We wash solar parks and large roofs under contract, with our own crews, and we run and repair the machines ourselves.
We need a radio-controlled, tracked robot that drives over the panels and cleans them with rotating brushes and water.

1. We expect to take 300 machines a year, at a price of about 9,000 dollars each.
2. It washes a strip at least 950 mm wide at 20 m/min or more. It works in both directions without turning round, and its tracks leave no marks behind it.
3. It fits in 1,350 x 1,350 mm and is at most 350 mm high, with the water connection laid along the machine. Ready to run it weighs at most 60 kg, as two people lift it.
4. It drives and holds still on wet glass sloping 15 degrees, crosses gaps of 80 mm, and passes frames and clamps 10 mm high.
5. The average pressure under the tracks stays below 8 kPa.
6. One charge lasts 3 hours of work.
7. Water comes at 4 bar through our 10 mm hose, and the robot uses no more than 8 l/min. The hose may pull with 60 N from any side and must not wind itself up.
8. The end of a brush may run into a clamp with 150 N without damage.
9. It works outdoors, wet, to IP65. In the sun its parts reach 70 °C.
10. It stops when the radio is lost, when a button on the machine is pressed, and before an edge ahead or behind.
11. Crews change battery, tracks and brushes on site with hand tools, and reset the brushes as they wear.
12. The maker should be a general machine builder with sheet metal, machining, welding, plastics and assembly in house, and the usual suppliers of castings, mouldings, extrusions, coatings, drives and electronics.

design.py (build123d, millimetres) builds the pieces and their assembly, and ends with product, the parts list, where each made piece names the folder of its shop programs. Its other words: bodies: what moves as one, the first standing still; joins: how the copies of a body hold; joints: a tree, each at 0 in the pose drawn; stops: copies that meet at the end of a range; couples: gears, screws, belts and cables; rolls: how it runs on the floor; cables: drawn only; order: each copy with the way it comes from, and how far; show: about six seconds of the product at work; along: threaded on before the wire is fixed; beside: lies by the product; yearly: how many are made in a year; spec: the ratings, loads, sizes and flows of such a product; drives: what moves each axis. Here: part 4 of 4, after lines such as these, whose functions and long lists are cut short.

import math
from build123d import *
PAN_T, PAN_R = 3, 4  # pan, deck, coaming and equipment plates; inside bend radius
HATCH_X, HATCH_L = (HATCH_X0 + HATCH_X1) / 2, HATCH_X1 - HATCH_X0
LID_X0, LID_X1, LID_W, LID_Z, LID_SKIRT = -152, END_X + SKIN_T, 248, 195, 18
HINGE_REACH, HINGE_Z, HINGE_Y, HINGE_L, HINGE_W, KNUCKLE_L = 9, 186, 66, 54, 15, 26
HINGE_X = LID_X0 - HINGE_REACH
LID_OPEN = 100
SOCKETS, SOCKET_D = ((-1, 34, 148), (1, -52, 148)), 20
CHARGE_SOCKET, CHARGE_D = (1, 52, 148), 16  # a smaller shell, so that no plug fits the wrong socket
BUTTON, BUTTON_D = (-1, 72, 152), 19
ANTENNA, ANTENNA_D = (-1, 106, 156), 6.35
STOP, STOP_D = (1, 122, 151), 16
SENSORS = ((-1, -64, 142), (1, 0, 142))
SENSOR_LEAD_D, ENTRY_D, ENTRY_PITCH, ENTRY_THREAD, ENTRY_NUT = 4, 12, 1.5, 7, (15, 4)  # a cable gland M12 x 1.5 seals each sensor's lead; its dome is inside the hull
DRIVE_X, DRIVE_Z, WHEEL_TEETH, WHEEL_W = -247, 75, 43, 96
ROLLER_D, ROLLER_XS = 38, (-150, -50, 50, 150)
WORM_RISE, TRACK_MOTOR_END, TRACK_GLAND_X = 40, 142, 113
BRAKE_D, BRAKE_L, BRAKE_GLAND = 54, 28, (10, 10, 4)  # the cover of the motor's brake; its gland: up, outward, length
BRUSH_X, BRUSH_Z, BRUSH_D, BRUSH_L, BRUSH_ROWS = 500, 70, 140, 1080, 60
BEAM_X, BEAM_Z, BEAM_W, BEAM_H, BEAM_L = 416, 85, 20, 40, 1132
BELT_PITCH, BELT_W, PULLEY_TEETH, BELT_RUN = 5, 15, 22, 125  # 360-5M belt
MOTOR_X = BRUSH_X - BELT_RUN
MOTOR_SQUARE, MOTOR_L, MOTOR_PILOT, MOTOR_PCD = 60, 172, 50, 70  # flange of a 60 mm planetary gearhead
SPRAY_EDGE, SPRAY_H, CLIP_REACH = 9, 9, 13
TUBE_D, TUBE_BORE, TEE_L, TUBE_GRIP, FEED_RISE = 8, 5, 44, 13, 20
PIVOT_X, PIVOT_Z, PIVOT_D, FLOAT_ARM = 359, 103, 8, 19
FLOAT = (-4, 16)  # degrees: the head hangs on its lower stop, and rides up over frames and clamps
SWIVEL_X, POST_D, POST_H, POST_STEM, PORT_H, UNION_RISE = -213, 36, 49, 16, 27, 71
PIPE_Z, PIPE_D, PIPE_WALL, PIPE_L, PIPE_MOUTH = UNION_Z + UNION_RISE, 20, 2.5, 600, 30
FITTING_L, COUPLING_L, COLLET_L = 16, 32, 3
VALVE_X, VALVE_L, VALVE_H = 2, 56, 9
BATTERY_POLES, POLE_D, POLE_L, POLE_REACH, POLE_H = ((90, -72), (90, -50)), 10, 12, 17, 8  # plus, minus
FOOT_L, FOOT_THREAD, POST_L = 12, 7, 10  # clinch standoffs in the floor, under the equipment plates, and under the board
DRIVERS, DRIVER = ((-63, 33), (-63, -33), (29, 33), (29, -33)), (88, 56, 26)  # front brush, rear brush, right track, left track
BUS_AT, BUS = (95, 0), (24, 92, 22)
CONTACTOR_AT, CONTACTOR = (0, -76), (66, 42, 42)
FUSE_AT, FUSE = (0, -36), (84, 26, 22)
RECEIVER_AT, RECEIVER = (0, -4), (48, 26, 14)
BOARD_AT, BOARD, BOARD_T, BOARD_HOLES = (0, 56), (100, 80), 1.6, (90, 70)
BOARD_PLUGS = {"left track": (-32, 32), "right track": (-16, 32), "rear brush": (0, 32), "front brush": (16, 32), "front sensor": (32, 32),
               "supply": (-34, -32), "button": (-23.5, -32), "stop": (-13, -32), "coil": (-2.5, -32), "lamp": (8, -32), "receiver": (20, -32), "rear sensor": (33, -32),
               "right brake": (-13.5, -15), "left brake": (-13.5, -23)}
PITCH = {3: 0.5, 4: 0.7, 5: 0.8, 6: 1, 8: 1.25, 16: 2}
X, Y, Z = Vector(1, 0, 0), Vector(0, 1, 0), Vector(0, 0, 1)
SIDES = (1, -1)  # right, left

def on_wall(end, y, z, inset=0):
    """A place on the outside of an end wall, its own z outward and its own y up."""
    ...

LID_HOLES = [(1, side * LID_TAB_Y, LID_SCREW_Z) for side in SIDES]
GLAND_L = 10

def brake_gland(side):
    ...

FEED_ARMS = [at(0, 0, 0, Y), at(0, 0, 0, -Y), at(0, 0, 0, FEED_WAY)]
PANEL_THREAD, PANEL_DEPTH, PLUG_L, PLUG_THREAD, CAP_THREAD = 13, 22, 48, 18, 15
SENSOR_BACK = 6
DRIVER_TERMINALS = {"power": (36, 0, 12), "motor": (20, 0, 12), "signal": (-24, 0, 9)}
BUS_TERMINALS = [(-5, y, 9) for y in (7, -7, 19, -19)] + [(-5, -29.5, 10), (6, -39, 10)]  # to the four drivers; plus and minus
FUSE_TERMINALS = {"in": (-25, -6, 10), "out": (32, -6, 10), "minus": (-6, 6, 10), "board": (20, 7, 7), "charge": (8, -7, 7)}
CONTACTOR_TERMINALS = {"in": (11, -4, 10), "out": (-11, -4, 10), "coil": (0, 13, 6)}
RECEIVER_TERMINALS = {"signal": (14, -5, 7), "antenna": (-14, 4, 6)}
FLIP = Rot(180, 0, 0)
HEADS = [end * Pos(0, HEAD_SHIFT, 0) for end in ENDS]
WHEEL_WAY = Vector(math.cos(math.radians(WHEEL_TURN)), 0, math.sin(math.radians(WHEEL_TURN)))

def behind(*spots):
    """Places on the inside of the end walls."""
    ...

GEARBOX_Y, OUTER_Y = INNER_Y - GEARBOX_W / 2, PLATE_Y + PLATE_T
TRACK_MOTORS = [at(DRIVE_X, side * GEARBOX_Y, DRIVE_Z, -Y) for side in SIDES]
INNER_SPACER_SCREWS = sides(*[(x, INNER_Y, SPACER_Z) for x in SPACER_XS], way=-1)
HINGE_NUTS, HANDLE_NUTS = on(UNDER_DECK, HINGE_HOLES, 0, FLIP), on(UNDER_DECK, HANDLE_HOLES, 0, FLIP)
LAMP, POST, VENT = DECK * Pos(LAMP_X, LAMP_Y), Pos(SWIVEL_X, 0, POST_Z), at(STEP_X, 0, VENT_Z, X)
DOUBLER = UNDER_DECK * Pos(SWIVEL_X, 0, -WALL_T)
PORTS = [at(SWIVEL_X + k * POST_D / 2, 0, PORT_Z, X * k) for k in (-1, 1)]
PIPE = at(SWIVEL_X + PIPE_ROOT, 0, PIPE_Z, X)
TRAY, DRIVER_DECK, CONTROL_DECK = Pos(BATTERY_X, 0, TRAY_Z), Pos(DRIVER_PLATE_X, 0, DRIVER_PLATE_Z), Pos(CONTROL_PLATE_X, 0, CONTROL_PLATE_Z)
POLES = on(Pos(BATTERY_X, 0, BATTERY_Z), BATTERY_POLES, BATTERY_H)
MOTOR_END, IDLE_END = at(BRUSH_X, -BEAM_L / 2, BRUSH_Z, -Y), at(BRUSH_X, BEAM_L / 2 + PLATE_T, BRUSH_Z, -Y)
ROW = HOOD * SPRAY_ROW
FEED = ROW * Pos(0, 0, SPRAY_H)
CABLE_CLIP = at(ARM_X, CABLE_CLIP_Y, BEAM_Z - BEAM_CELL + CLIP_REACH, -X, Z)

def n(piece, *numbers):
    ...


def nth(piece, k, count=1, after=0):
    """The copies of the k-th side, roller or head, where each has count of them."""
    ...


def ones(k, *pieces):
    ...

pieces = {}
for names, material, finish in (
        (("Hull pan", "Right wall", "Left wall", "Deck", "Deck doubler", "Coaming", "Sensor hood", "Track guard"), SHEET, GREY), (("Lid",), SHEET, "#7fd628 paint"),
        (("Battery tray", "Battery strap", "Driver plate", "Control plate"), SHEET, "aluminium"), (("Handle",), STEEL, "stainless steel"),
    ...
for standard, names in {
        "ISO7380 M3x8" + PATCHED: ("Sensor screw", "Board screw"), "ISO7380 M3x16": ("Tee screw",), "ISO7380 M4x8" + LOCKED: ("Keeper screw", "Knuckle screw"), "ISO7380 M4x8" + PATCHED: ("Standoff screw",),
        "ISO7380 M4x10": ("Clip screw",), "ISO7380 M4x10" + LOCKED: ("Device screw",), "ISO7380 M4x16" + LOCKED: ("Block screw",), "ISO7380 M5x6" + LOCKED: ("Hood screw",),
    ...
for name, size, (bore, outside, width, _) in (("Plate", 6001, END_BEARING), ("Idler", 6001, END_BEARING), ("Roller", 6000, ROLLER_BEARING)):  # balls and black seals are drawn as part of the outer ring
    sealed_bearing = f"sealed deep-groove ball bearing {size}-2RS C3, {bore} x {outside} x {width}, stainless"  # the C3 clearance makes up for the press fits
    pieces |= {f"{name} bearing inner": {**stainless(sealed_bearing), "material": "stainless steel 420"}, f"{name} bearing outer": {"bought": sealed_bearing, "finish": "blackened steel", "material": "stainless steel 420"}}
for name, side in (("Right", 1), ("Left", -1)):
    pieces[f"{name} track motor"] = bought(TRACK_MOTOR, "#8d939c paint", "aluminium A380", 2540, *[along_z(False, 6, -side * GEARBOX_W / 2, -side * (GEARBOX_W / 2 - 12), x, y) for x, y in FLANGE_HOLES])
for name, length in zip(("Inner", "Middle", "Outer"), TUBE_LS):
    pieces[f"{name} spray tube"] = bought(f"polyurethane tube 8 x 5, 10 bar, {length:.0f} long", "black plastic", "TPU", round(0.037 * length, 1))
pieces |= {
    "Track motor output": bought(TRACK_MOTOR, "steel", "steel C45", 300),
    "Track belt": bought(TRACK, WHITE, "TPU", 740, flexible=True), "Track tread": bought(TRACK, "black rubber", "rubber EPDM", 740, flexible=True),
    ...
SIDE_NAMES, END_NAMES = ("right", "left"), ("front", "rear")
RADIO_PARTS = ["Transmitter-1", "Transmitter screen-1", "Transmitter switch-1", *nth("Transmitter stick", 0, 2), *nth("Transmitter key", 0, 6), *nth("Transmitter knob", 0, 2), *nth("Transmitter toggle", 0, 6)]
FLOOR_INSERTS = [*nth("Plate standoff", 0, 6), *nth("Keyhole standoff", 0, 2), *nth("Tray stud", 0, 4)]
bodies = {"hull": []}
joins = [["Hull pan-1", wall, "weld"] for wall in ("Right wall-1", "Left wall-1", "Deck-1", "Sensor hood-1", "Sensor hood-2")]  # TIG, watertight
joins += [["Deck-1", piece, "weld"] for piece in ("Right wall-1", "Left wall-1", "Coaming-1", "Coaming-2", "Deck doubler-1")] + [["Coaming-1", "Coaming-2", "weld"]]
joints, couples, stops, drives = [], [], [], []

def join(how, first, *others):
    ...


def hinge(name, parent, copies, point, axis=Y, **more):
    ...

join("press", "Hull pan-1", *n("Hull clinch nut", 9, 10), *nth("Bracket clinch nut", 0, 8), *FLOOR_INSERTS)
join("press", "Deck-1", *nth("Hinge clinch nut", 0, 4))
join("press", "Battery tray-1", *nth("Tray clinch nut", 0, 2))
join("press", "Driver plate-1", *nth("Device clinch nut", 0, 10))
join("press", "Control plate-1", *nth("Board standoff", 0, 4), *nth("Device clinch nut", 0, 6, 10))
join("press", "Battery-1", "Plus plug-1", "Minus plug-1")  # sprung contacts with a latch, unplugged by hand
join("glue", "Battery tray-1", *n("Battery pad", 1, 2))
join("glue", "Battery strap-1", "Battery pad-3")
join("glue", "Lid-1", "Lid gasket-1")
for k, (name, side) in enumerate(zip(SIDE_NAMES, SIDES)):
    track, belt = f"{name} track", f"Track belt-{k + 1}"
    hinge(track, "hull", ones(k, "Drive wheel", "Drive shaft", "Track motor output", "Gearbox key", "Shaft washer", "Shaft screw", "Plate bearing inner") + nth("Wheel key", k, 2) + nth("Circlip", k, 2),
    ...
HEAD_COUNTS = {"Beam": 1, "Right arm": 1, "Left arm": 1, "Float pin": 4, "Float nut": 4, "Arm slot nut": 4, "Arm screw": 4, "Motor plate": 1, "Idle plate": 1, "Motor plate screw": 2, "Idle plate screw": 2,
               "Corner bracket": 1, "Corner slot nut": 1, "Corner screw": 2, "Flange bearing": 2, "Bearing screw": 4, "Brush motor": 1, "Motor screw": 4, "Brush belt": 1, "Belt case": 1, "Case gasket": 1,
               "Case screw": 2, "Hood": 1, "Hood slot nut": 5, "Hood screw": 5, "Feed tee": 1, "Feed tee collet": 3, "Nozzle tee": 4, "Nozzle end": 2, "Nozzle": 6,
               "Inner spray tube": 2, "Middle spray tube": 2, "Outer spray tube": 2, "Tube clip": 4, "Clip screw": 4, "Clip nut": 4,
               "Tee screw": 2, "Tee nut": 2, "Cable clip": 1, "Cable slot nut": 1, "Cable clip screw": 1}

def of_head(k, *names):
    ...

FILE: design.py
for k, (name, end) in enumerate(zip(END_NAMES, (-1, 1))):
    head, motor, brush = f"{name} head", f"{name} brush motor", f"{name} brush"
    pulleys, set_screws = ones(k, "Pulley", "Brush pulley"), nth("Pulley set screw", k, 2)
    # The bristles are drawn unbent: at work they bend, and the head sinks to its lower stop, 10 deep with the brackets as drawn. Their height slots are a setting and no joint
    hinge(head, "hull", of_head(k, *HEAD_COUNTS), (end * PIVOT_X, 0, PIVOT_Z), Y * -end, range=list(FLOAT), holds_by="load")  # what the bristles meet lifts it
    hinge(motor, head, [f"Brush motor shaft-{k + 1}", pulleys[0], set_screws[0]], (end * MOTOR_X, -end * BEAM_L / 2, BRUSH_Z))
    hinge(brush, head, ones(k, "Brush core", "Brush liner", "Brush bristles", "Drive stub", "Idle stub", "Pulley key") + [pulleys[1], set_screws[1]]
          + [copy for piece in ("Core key", "Flange bearing ring", "Bearing set screw") for copy in nth(piece, k, 2)], (end * BRUSH_X, 0, BRUSH_Z))
    couples.append({"follows": brush, "drive": motor, "between": pulleys[::-1], "belt": f"Brush belt-{k + 1}"})  # tensioned by the motor's slots
    drives.append({"joint": motor, "by": ones(k, "Brush motor", "Brush motor shaft"), "rated": 6.5, "peak": 13, "speed": 1500})
    stops += [{"joint": head, "at": limit, "between": [of_head(k, "Float pin")[1], f"Right bracket-{k + 1}"]} for limit in FLOAT]
    join("glue", *ones(k, "Belt case", "Case gasket"))
    join("press", *ones(k, "Brush core", "Brush liner"))  # by the brush's maker
    for j, bracket in enumerate(ones(k, "Right bracket", "Left bracket")):
        join("press", bracket, nth("Float bush", k, 2)[j])
        tees = [f"Feed tee-{k + 1}", *of_head(k, "Nozzle tee")[j::2], of_head(k, "Nozzle end")[j]]
        for i, tube in enumerate(("Inner spray tube", "Middle spray tube", "Outer spray tube")):
            join("press", of_head(k, tube)[j], tees[i], tees[i + 1])  # pushed in by hand, and gripped by the fittings' toothed collets

hinge("swivel", "hull", ["Union rotor-1", "Water pipe-1", "Hose coupling-1", "Hose collet-1"], (SWIVEL_X, 0, PIPE_Z), Z, holds_by="load")  # the hose pulls it round
UNSCREWED = 4050  # degrees
for k, (name, spot) in enumerate(zip(SIDE_NAMES, LID_HOLES)):
    hinge(f"{name} lid screw", "hull", ones(k, "Lid screw"), on_wall(*spot).position, X, range=[0, UNSCREWED], pitch=PITCH[5], comes_out=True, type="screw")
hinge("valve", "hull", ["Water valve-1"], (VALVE_X, 0, LID_Z), (0, -0.8, 0.6), range=[0, 200], loose=True, type="slide")  # it lies on the lid, and is laid aside once its tube is unplugged from the post; its lever is not a joint
hinge("lid", "hull", ["Lid-1", "Lid gasket-1", *nth("Hinge knuckle", 0, 2), *nth("Knuckle screw", 0, 4)], (HINGE_X, 0, HINGE_Z), -Y, range=[0, LID_OPEN], holds_by="hand",
      after={"swivel": 180, "right lid screw": UNSCREWED, "left lid screw": UNSCREWED})
stops.append({"joint": "lid", "at": LID_OPEN, "between": ["Lid-1", "Rotary union-1"]})  # open, it leans there past centre


# ---------------------------------------------------------------- order of assembly

def put(copies, way, travel=40):
    return {"put": [copies] if isinstance(copies, str) else copies, "from": list(way), "travel": travel}


def by(copies, *moves):
    return {"put": [copies] if isinstance(copies, str) else copies, "path": [list(move) for move in moves]}


def first(copies):
    return {"put": [copies] if isinstance(copies, str) else copies}


def group(name, *steps):
    return {"group": name, "steps": list(steps)}


def inside(copies, places, back):
    """Steps for small parts that come in through the hatch, and go the last stretch along their own axis."""
    steps = []
    for copy, place in zip(copies, places):
        off = place.z_axis.direction * back
        steps.append(by(copy, off, Vector(HATCH_X, 0, 130) - place.position - off, Z * 250))
    return steps


def on_bearings(name, wheel, axle, k, way):
    """The group of a wheel with a bearing pressed into each end, round its axle's collar, and a circlip outside each."""
    rings = [[f"{wheel} bearing {ring}-{2 * k + j}" for ring in ("outer", "inner")] for j in (1, 2)]
    clips = nth(f"{wheel} circlip", k, 2)
    return group(name, first(f"{wheel}-{k + 1}"), put(rings[0], -way), put(f"{axle}-{k + 1}", way, 160), put(rings[1], way, 60), put(clips[0], -way, 50), put(clips[1], way, 60))


# The clinch nuts, studs and standoffs go in under the press before the hull is welded, and are plugged for the powder coat.
order = [first("Hull pan-1"), put(nth("Bracket clinch nut", 0, 4), X), put(nth("Bracket clinch nut", 1, 4) + n("Hull clinch nut", 9, 10), -X), put(FLOOR_INSERTS, -Z),
         group("right wall", first("Right wall-1"), put(nth("Hull clinch nut", 0, 4), -Y)), put("@right wall", Y),
         group("left wall", first("Left wall-1"), put(nth("Hull clinch nut", 1, 4), Y)), put("@left wall", -Y),
         group("deck", first("Deck-1"), put(nth("Hinge clinch nut", 0, 4), -Z), put("Deck doubler-1", -Z)), put("@deck", Z),
         put("Coaming-1", Z), put("Coaming-2", Z), put("Sensor hood-1", -X), put("Sensor hood-2", X)]
for k, (side, end) in enumerate(zip(SIDES, (-1, 1))):
    order += [group(f"handle {k + 1}", first(f"Handle-{k + 1}"), put(nth("Handle nut", k, 2), -Z), put(nth("Handle washer", k, 2), -Z)), put(f"@handle {k + 1}", Z),
              *inside(nth("Handle nut", k, 2, 4), HANDLE_NUTS[2 * k:], 25),
              *inside(ones(k, "Sensor gland"), behind(SENSORS[k]), 50), put(f"Sensor gland nut-{k + 1}", X * end, 70), put(f"Edge sensor-{k + 1}", X * end, 60), put(nth("Sensor screw", k, 2), Y * end, 20)]
order += [put("Post gasket-1", Z), put("Swivel post-1", Z), *inside(["Post nut-1"], [DOUBLER * FLIP], 25), put(["Lamp base-1", "Lamp dome-1"], Z), *inside(["Lamp nut-1"], [LAMP * Pos(0, 0, -PAN_T) * FLIP], 25),
          put(["Antenna socket-1", "Antenna-1"], -X), put("Power button-1", -X), put("Socket-1", -X), put(["Socket-2", "Charge socket-1"], X), put(["Stop button-1", "Stop button head-1"], X), put("Vent plug-1", X, 170),
          *inside(["Antenna nut-1", "Power button nut-1", *nth("Socket nut", 0, 2), "Charge socket nut-1", "Stop button nut-1"], behind(ANTENNA, BUTTON, *SOCKETS, CHARGE_SOCKET, STOP), 50),
          *inside(["Vent nut-1"], [VENT * FLIP], 30), put("Socket cap-1", X)]
for k, side in enumerate(SIDES):
    order += [put(nth("Spacer", k, 3), Y * side), *inside(nth("Spacer screw", k, 3), INNER_SPACER_SCREWS[3 * k:], 30)]
for k, (name, side) in enumerate(zip(SIDE_NAMES, SIDES)):
    out, clips, keys, rods = Y * side, nth("Circlip", k, 2), nth("Wheel key", k, 2), nth("Tension rod", k, 2)
    rear_nuts, front_nuts, rollers = nth("Tension nut", k, 2), nth("Tension nut", k, 2, 4), [f"{name} roller {j + 1}" for j in range(len(ROLLER_XS))]
    # The shaft is fixed in the gearbox on the bench; the outer bearing goes on warm, so that no force passes the gearbox's bearings.
    order += [group(f"{name} shaft", first(ones(k, "Drive shaft")), put(ones(k, "Gearbox key"), WHEEL_WAY)),
              group(f"{name} drive", first([f"{name.title()} track motor-1", f"Track motor output-{k + 1}"]), put(f"@{name} shaft", out, 70), put(ones(k, "Shaft washer"), -out), put(ones(k, "Shaft screw"), -out)),
              by(f"@{name} drive", out * -130, X * 225, out * -35, Z * 250),
              group(f"{name} housing", first(ones(k, "Seal housing")), put(ones(k, "Shaft seal"), -out), put(ones(k, "Flange gasket"), -out)),
              put(f"@{name} housing", out, 140), put(nth("Flange screw", k, 4), out, 140),
              put(clips[0], out, 90), put(keys[0], WHEEL_WAY), put(keys[1], -WHEEL_WAY), put(ones(k, "Drive wheel"), out, 130), put(clips[1], out), put(ones(k, "Plate bearing outer", "Plate bearing inner"), out),
              by(f"Tension block-{k + 1}", Z * -80), put(nth("Block screw", k, 2), out, 140)]
    # Idler and rollers are screwed to the side plate, and go on and off with it. The idler then stands at the front end of its slot, and the slack belt hangs on the drive wheel.
    order += [on_bearings(f"{name} idler", "Idler", "Idler axle", k, out), *[on_bearings(roller, "Roller", "Roller axle", k * len(rollers) + j, out) for j, roller in enumerate(rollers)],
              group(f"{name} plate", first(ones(k, "Side plate")), put(ones(k, "Keeper washer"), out), put(ones(k, "Keeper screw"), out), put(f"Tension block-{k + 3}", out), put(nth("Block screw", k, 2, 4), -out),
                    put(f"@{name} idler", -out, 60), put(rear_nuts[1], -Z), put(rods[1], X, 130), put(front_nuts[1], -X),
                    *[put(f"@{roller}", -out) for roller in rollers], put(nth("Axle screw", k, 4), out)),
              {"put": ones(k, "Track belt", "Track tread"), "in_place": "wound"},
              put(f"@{name} plate", out, 150), put(nth("Side plate screw", k, 3), out), put(rear_nuts[0], -Z, 80), put(rods[0], X, 130), by(front_nuts[0], X * -21, Z * -80),
              put(f"Track guard-{k + 1}", Z), put(nth("Guard screw", k, 4), out, 140)]
# The drivers are wired in the hatch, and then slid under the deck on their plate. Every screw and nut on the floor is turned from above.
order += [group("drivers", first("Driver plate-1"), put(nth("Device clinch nut", 0, 10), -Z), put([*nth("Motor driver", 0, 4), "Distribution block-1"], Z), put(nth("Device screw", 0, 10), Z)),
          by("@drivers", X * 185, Z * 300), put(nth("Standoff screw", 0, 2), Z, 180),
          group("controls", first("Control plate-1"), put(nth("Board standoff", 0, 4) + nth("Device clinch nut", 0, 6, 10), -Z),
                put(["Contactor-1", "Fuse block-1", "Receiver-1"], Z), put(nth("Device screw", 0, 6, 10), Z, 60)),
          by("@controls", Z * 2, X * -60, Z * 250), put(nth("Standoff screw", 0, 4, 2), Z, 120), by("Control board-1", Z * 15, X * -40, Z * 120), put(nth("Board screw", 0, 4), Z, 120),
          group("tray", first("Battery tray-1"), put(nth("Tray clinch nut", 0, 2), -Z, 140), put(n("Battery pad", 1, 2), Z, 140)),
          put("@tray", Z, 220), put(nth("Tray nut", 0, 4), Z, 220), put("Battery-1", Z, 220), put(["Plus plug-1", "Minus plug-1"], Z, 120),
          group("strap", first("Battery strap-1"), put("Battery pad-3", -Z)), put("@strap", Z, 120), put(n("Strap screw", 1, 2), Z, 120),
          group("lid", first("Lid-1"), put("Lid gasket-1", -Z, 60), put(["Hinge base-1", "Hinge knuckle-1"], -X), put(["Hinge base-2", "Hinge knuckle-2"], -X), by(nth("Knuckle screw", 0, 4), X * 12, Z * -60)),
          put("@lid", Z, 80), put(nth("Hinge screw", 0, 4), Z, 80), put(n("Lid screw", 1, 2), X)]
for k, (name, end) in enumerate(zip(END_NAMES, (-1, 1))):
    out, idle = X * end, Y * end
    down, units, pins, nuts = -(HEADS[k] * ROW).z_axis.direction, nth("Flange bearing", k, 2), of_head(k, "Float pin"), of_head(k, "Float nut")
    rings, bolts, clips = nth("Flange bearing ring", k, 2), of_head(k, "Bearing screw"), of_head(k, "Tube clip")
    line = [first([f"Feed tee-{k + 1}", *of_head(k, "Feed tee collet")])]
    for j, way in enumerate((-idle, idle)):
        tees = of_head(k, "Nozzle tee")[j::2]
        line += [put(copy, way, 240) for copy in (of_head(k, "Inner spray tube")[j], tees[0], of_head(k, "Middle spray tube")[j], clips[1 + j], tees[1], of_head(k, "Outer spray tube")[j], clips[3 * j], of_head(k, "Nozzle end")[j])]
    order += [group(f"{name} spray line", *line),
              group(f"{name} hood", first(f"Hood-{k + 1}"), put(f"@{name} spray line", -down), put(of_head(k, "Nozzle"), down, 70), put(of_head(k, "Clip screw", "Tee screw"), -down), put(of_head(k, "Clip nut", "Tee nut"), down, 70)),
              group(f"{name} motor end", first(f"Motor plate-{k + 1}"), put([units[0], rings[0]], idle), put(bolts[:2], idle)),
              group(f"{name} idle end", first(f"Idle plate-{k + 1}"), put([units[1], rings[1]], -idle), put(bolts[2:], -idle)),
              group(f"{name} drive stub", first(f"Drive stub-{k + 1}"), put(f"Core key-{2 * k + 1}", out)), group(f"{name} idle stub", first(f"Idle stub-{k + 1}"), put(f"Core key-{2 * k + 2}", out)),
              group(f"{name} brush", first(ones(k, "Brush core", "Brush liner", "Brush bristles")), put(f"@{name} drive stub", -idle, 70), put(f"@{name} idle stub", idle, 70)),
              group(f"{name} case", first(f"Belt case-{k + 1}"), put(f"Case gasket-{k + 1}", idle)),
              group(f"{name} head", first(f"Beam-{k + 1}"), put(of_head(k, "Arm slot nut", "Hood slot nut", "Corner slot nut", "Cable slot nut"), -idle, BEAM_L),
                    put(ones(k, "Right arm", "Left arm"), -out), put(of_head(k, "Arm screw"), -out, 80), put(f"Corner bracket-{k + 1}", out), by(of_head(k, "Corner screw")[0], out * 40),
                    put(f"@{name} motor end", -idle), put(of_head(k, "Motor plate screw"), -idle), by(of_head(k, "Corner screw")[1], idle * 40, Z * 40),
                    by(ones(k, "Brush motor", "Brush motor shaft"), idle * 45, -Z * 100), put(of_head(k, "Motor screw"), -idle),
                    by(f"@{name} brush", idle * 70, out * 160), put(f"@{name} idle end", idle), put(of_head(k, "Idle plate screw"), idle), put(nth("Bearing set screw", k, 2), out, 90),
                    put(f"Pulley key-{k + 1}", out, 80), put(f"Pulley-{k + 1}", -idle), {"put": [f"Brush belt-{k + 1}"], "in_place": "wound"},  # hooked over the motor's pulley
                    put(f"Brush pulley-{k + 1}", -idle), by(nth("Pulley set screw", k, 2), out * 12, -idle * 30),  # now the motor is pushed back in its slots, and its four screws are tightened
                    put(f"@{name} case", -idle), put(of_head(k, "Case screw"), -idle, 50), put(f"Cable clip-{k + 1}", -out), put(f"Cable clip screw-{k + 1}", -out),
                    put(f"@{name} hood", Z, 80), put(of_head(k, "Hood screw"), Z, 80))]
    for j, (bracket, way) in enumerate(zip(ones(k, "Right bracket", "Left bracket"), (idle, -idle))):
        order += [group(f"{name} bracket {j + 1}", first(bracket), put(nth("Float bush", k, 2)[j], -way, 70)), put(f"@{name} bracket {j + 1}", out, 80)]
    order += [put(nth("Bracket washer", k, 4), out, 90), put(nth("Bracket screw", k, 4), out, 90), put(ones(k, "Head plug", "Head plug ring"), out), put(f"@{name} head", out, 120),
              by(pins[:2], idle * 30, Z * 250), by(pins[2:], idle * -30, Z * 250), by(nuts[:2], idle * -12, Z * -140), by(nuts[2:], idle * 12, Z * -140)]
# The pipe threads go together with anaerobic sealant, which also locks them.
order += [by(["Port fitting-1", "Port collet-1"], X * -10, Y * -50, Z * 120), by(["Port fitting-2", "Port collet-2"], X * 10, Z * 120), put(["Rotary union-1", "Union rotor-1"], Z),
          put("Water pipe-1", X), put(["Hose coupling-1", "Hose collet-1"], X), put("Water valve-1", Z, 40), put(RADIO_PARTS, -Y, 300)]


# ---------------------------------------------------------------- cables and tubes, those inside

def point(body, place, way=None):
    return [body, [round(v, 2) for v in Vector(place)], *([[round(v, 3) for v in Vector(way).normalized()]] if way else [])]


def lead(d, colour, *corners):
    """A cable in the hull, straight from corner to corner and bent at each."""
    p = [Vector(c) for c in corners]
    ways = [(b - a).normalized() for a, b in zip(p, p[1:])]
    through = [point("hull", p[0], ways[0])]
    for q, a, b in zip(p[1:], ways, ways[1:]):
        reach = 3.4 * d * math.tan(math.radians(a.get_angle(b)) / 2) + 0.5
        through += [point("hull", q - a * reach, a), point("hull", q + b * reach, b)]
    return {"d": d, "finish": f"{colour} rubber", "through": through + [point("hull", p[-1], ways[-1])]}


def terminal(deck, spot, size, place):
    return (deck * Pos(spot[0] + place[0], spot[1] + place[1], PAN_T + size[2])).position


def over(spot, z):
    return spot.X, spot.Y, z


def arch(d, colour, a, b, z):
    return lead(d, colour, a, over(a, z), over(b, z), b)


def off_wall(spot, *depths):
    return [on_wall(*spot, depth).position for depth in depths]


def lane(k, start, *tail, d=4):
    """A signal cable from the control plate forward, beside the battery and over the right track motor."""
    y, z = (108 + 5.5 * k, 151) if k < 4 else (110, 156 + 4.6 * (k - 4))
    return lead(d, "grey", start, over(start, z), (170, y, z), (-110, y, z), *[c if len(tuple(c)) == 3 else (*c, z) for c in tail])


board = {name: (CONTROL_DECK * Pos(BOARD_AT[0] + x, BOARD_AT[1] + y, POST_L + BOARD_T)).position for name, (x, y) in BOARD_PLUGS.items()}
driver = [{name: terminal(DRIVER_DECK, spot, DRIVER, place) for name, place in DRIVER_TERMINALS.items()} for spot in DRIVERS]
bus = [terminal(DRIVER_DECK, BUS_AT, BUS, place) for place in BUS_TERMINALS]
fuse = {name: terminal(CONTROL_DECK, FUSE_AT, FUSE, place) for name, place in FUSE_TERMINALS.items()}
contactor = {name: terminal(CONTROL_DECK, CONTACTOR_AT, CONTACTOR, place) for name, place in CONTACTOR_TERMINALS.items()}
receiver = {name: terminal(CONTROL_DECK, RECEIVER_AT, RECEIVER, place) for name, place in RECEIVER_TERMINALS.items()}
poles = [(pole * Pos(POLE_REACH, 0, POLE_H)).position for pole in POLES]
brakes = [(motor * brake_gland(side) * Pos(0, 0, BRAKE_GLAND[2])).position for motor, side in zip(TRACK_MOTORS, SIDES)]
lamp = (LAMP * Pos(0, 0, -PANEL_THREAD - 1)).position

# Rails
#   battery, 25.2 V (21 to 29.4), 60 A fuse: 10 mm2 red and black from the battery plugs to the fuse block; the two-pole charge socket (29.4 V 10 A) joins there through a 15 A fuse
#   drive rail, 25.2 V, 14 A at work, 37 A with all four motors at their rating, 68 A for seconds: fuse block, contactor, distribution block,
#     and 2 x 2.5 mm2 to each driver (15 A, 30 A peak) through a fuse of its own, 15 A for a track and 20 A for a brush
#   control rail, 25.2 V, 0.9 A, 3 A fuse in the block and 2 A on the board, switched by the power button; 5 V, 0.2 A from the board's converter
# Loads
#   right and left track motor (8 A, 13 A peak) with their Hall encoders: drivers 3 and 4, one 7 mm hybrid cable each
#   their brakes (0.2 A each, closed by springs): board J14 and J15, switched together with the contactor's coil
#   front and rear brush motor (10.5 A, 21 A peak) with their Hall encoders: drivers 1 and 2, an 8 mm hybrid cable to the wall socket, then the head's plug and cable
#   drivers' speed, direction and alarm: board J9 to J12;  edge sensors: J7, J8;  receiver: J6, its antenna by coax;  lamp: J5;  power button: J2
#   stop button: J3, in series with the contactor's coil on J4 and with the brakes, so it cuts all four drives and brakes the tracks; the board does the same when the radio is lost
# Plugs on the board, one JST series and pin count for each pin-out
#   supply VH 2;  power button XA 2;  stop button XH 3;  coil and brakes XH 2;  drivers XH 4;  lamp PH 2;  receiver PH 3;  edge sensors PH 4
# A pair of wires is drawn as one cable, and the ties that gather the cables into two looms beside the battery are left out
cables = [
    lead(6, "red", poles[0], over(fuse["in"], poles[0].Z), fuse["in"]),
    lead(6, "black", poles[1], over(fuse["minus"], poles[1].Z), fuse["minus"]),
    arch(6, "red", fuse["out"], contactor["in"], 158),
    lead(6, "red", contactor["out"], over(contactor["out"], 159), (180, -117, 159), (-75, -117, 159), over(bus[4], 159), bus[4]),
    lead(6, "black", fuse["minus"], over(fuse["minus"], 140), (175, -108, 151), (-68, -108, 151), over(bus[5], 151), bus[5]),
    *[arch(6, "black", start, d["power"], 86) for start, d in zip(bus, driver[2:])],
    *[lead(6, "black", start, over(start, 100), (-185, side * 14, 100), over(d["power"], 100), d["power"]) for start, d, side in zip(bus[2:], driver, SIDES)],
    *[lead(7, "black", (DRIVE_X + TRACK_GLAND_X, side * (GEARBOX_Y - MOTOR_SQUARE / 2 - GLAND_L + 3), DRIVE_Z + WORM_RISE), over(d["motor"], DRIVE_Z + WORM_RISE), d["motor"]) for side, d in zip(SIDES, driver[2:])],
    lead(8, "black", driver[0]["motor"], over(driver[0]["motor"], SOCKETS[0][2]), *off_wall(SOCKETS[0], PANEL_DEPTH)),
    lead(8, "black", driver[1]["motor"], over(driver[1]["motor"], 152), (-150, -127, 152), (215, -127, 152), *off_wall(SOCKETS[1], 50, PANEL_DEPTH)),
    lead(5, "black", fuse["charge"], over(fuse["charge"], CHARGE_SOCKET[2]), *off_wall(CHARGE_SOCKET, 60, PANEL_DEPTH)),
    arch(4, "red", fuse["board"], board["supply"], 135), arch(4, "grey", board["coil"], contactor["coil"], 163), arch(3, "grey", board["receiver"], receiver["signal"], 122),
    lead(4, "yellow", *off_wall(STOP, PANEL_DEPTH, 49), (272, 70, 140), over(board["stop"], 132), board["stop"]),
    lead(SENSOR_LEAD_D, "grey", *off_wall(SENSORS[1], -SENSOR_BACK, 40), over(board["rear sensor"], 125), board["rear sensor"]),
    *[lane(k, board[name], tuple(d["signal"])[:2], d["signal"]) for k, (name, d) in enumerate(zip(BOARD_PLUGS, driver[:0:-1]))],
    lane(3, board["front brush"], (-215, 66), over(driver[0]["signal"], 118), driver[0]["signal"]),
    lane(4, board["front sensor"], (-165, -45), (-215, -58, 162), *off_wall(SENSORS[0], 45, -SENSOR_BACK), d=SENSOR_LEAD_D),
    lane(5, board["lamp"], (-200, 78), (-246, 62, 143), over(lamp, 143), lamp),
    lane(6, board["button"], (-200, 88), *off_wall(BUTTON, 70, PANEL_DEPTH)),
    *[lead(4, "black", plug, over(plug, gland.Z), (196, plug.Y, gland.Z), (196, gland.Y, gland.Z), gland) for plug, gland in zip((board["right brake"], board["left brake"]), brakes)],
    lane(7, receiver["antenna"], *off_wall(ANTENNA, 70, PANEL_DEPTH), d=3),
]
# The feed tubes arch over the hoods. They are 345 and 565 long between the collets; the straight way is 333 and 551 at most, with a head on its lower stop and its brackets set lowest.
TUBE_WAYS = (((-345, -10, 221, 0.25), (-470, -25, 225, -0.25)), ((335, 3, 212, 0.14), (485, 2, 226, -0.2)))  # x, y, z and slope, on the hull and on the head
for k, (name, end) in enumerate(zip(END_NAMES, (-1, 1))):
    head, plug = f"{name} head", on_wall(*SOCKETS[k], -PLUG_L).position
    gland, mouth = HEADS[k] * MOTOR_END * Pos(-BELT_RUN, 14, -MOTOR_L - GLAND_L), HEADS[k] * FEED * FEED_ARMS[2] * Pos(0, 0, TEE_L / 2)
    cables.append({"d": 8, "finish": "black rubber", "through": [point("hull", plug, X * end), point("hull", plug + Vector(end * 46, end * -42, -4), (0, -end, -0.2)), point(head, (end * 397, end * -170, 114), (end * -0.1, -end, -0.55)),
                                                               *[point(head, (HEADS[k] * CABLE_CLIP * Pos(0, y, SPRAY_H)).position, Y * -end) for y in (6, -6)], point(head, gland.position, Y * -end)]})
    start = [point("hull", (PORTS[0] * Pos(0, 0, FITTING_L + COLLET_L)).position, -X)] if end < 0 else [point("hull", (VALVE_X + VALVE_L / 2, 0, LID_Z + VALVE_H), X)]
    cables.append({"d": TUBE_D, "finish": "black plastic", "through": [*start, *[point(body, spot, (end, 0, fall)) for body, (*spot, fall) in zip(("hull", head), TUBE_WAYS[k])], point(head, mouth.position, -mouth.z_axis.direction)]})
cables += [{"d": TUBE_D, "finish": "black plastic", "through": [point("hull", (PORTS[1] * Pos(0, 0, FITTING_L + COLLET_L)).position, X), point("hull", (VALVE_X - VALVE_L / 2, 0, LID_Z + VALVE_H), X)]},
           {"d": 10, "finish": "black plastic", "through": [point("swivel", (PIPE * Pos(0, 0, PIPE_L + COUPLING_L + COLLET_L)).position, X), point("swivel", (900, 50, 260), (1, 0.18, -0.12))]}]  # the supply hose

product = {
    "name": "Tracked solar panel cleaning robot",
    "yearly": 300,
    "pieces": pieces, "bodies": bodies, "joins": joins, "joints": joints, "couples": couples, "stops": stops, "drives": drives, "cables": cables, "order": order,
    "rolls": {"along": [-1, 0, 0], "wheels": [[f"{name} track", f"Drive wheel-{k + 1}"] for k, name in enumerate(SIDE_NAMES)]},  # the wheels drive the treads, which touch the glass
    "beside": RADIO_PARTS,
    "show": [{"move": {"roll": 150, "front brush motor": 1440, "rear brush motor": 1440, "swivel": 60}, "seconds": 2, "steady": True},
             {"move": {"front head": 12, "rear head": 12}, "seconds": 1},
             {"move": {"front head": 0, "rear head": 0}, "seconds": 1},
             {"move": {"roll": 0, "front brush motor": 0, "rear brush motor": 0, "swivel": -60}, "seconds": 2, "steady": True}],
    "spec": {"grams": 48000, "volts": 25.2, "watts": 360, "run_hours": 3, "ip": 65, "use": "outdoor, wet",
             "loads": [{"on": "Hose coupling-1", "newtons": 60, "way": [1, 0, -0.2]}, {"on": "Hose coupling-1", "newtons": 60, "way": [0, 0, -1]},  # the hose drags, or hangs over the panel's edge
                       {"on": "Idle plate-1", "newtons": 150, "way": [1, 0, 0]},  # a head runs into a clamp
                       *[{"on": handle, "newtons": 270, "way": [0, 0, 1]} for handle in n("Handle", 1, 2)]],
             # From the two ports the water runs on through the feed tubes to twelve nozzles, 7.2 l/min in all
             "flows": [{"of": "water", "bar": 4, "bore": 5, "in": list((PIPE * Pos(0, 0, PIPE_L + COUPLING_L - TUBE_GRIP)).position), "out": list((port * Pos(0, 0, FITTING_L - TUBE_GRIP)).position)} for port in PORTS]},
}
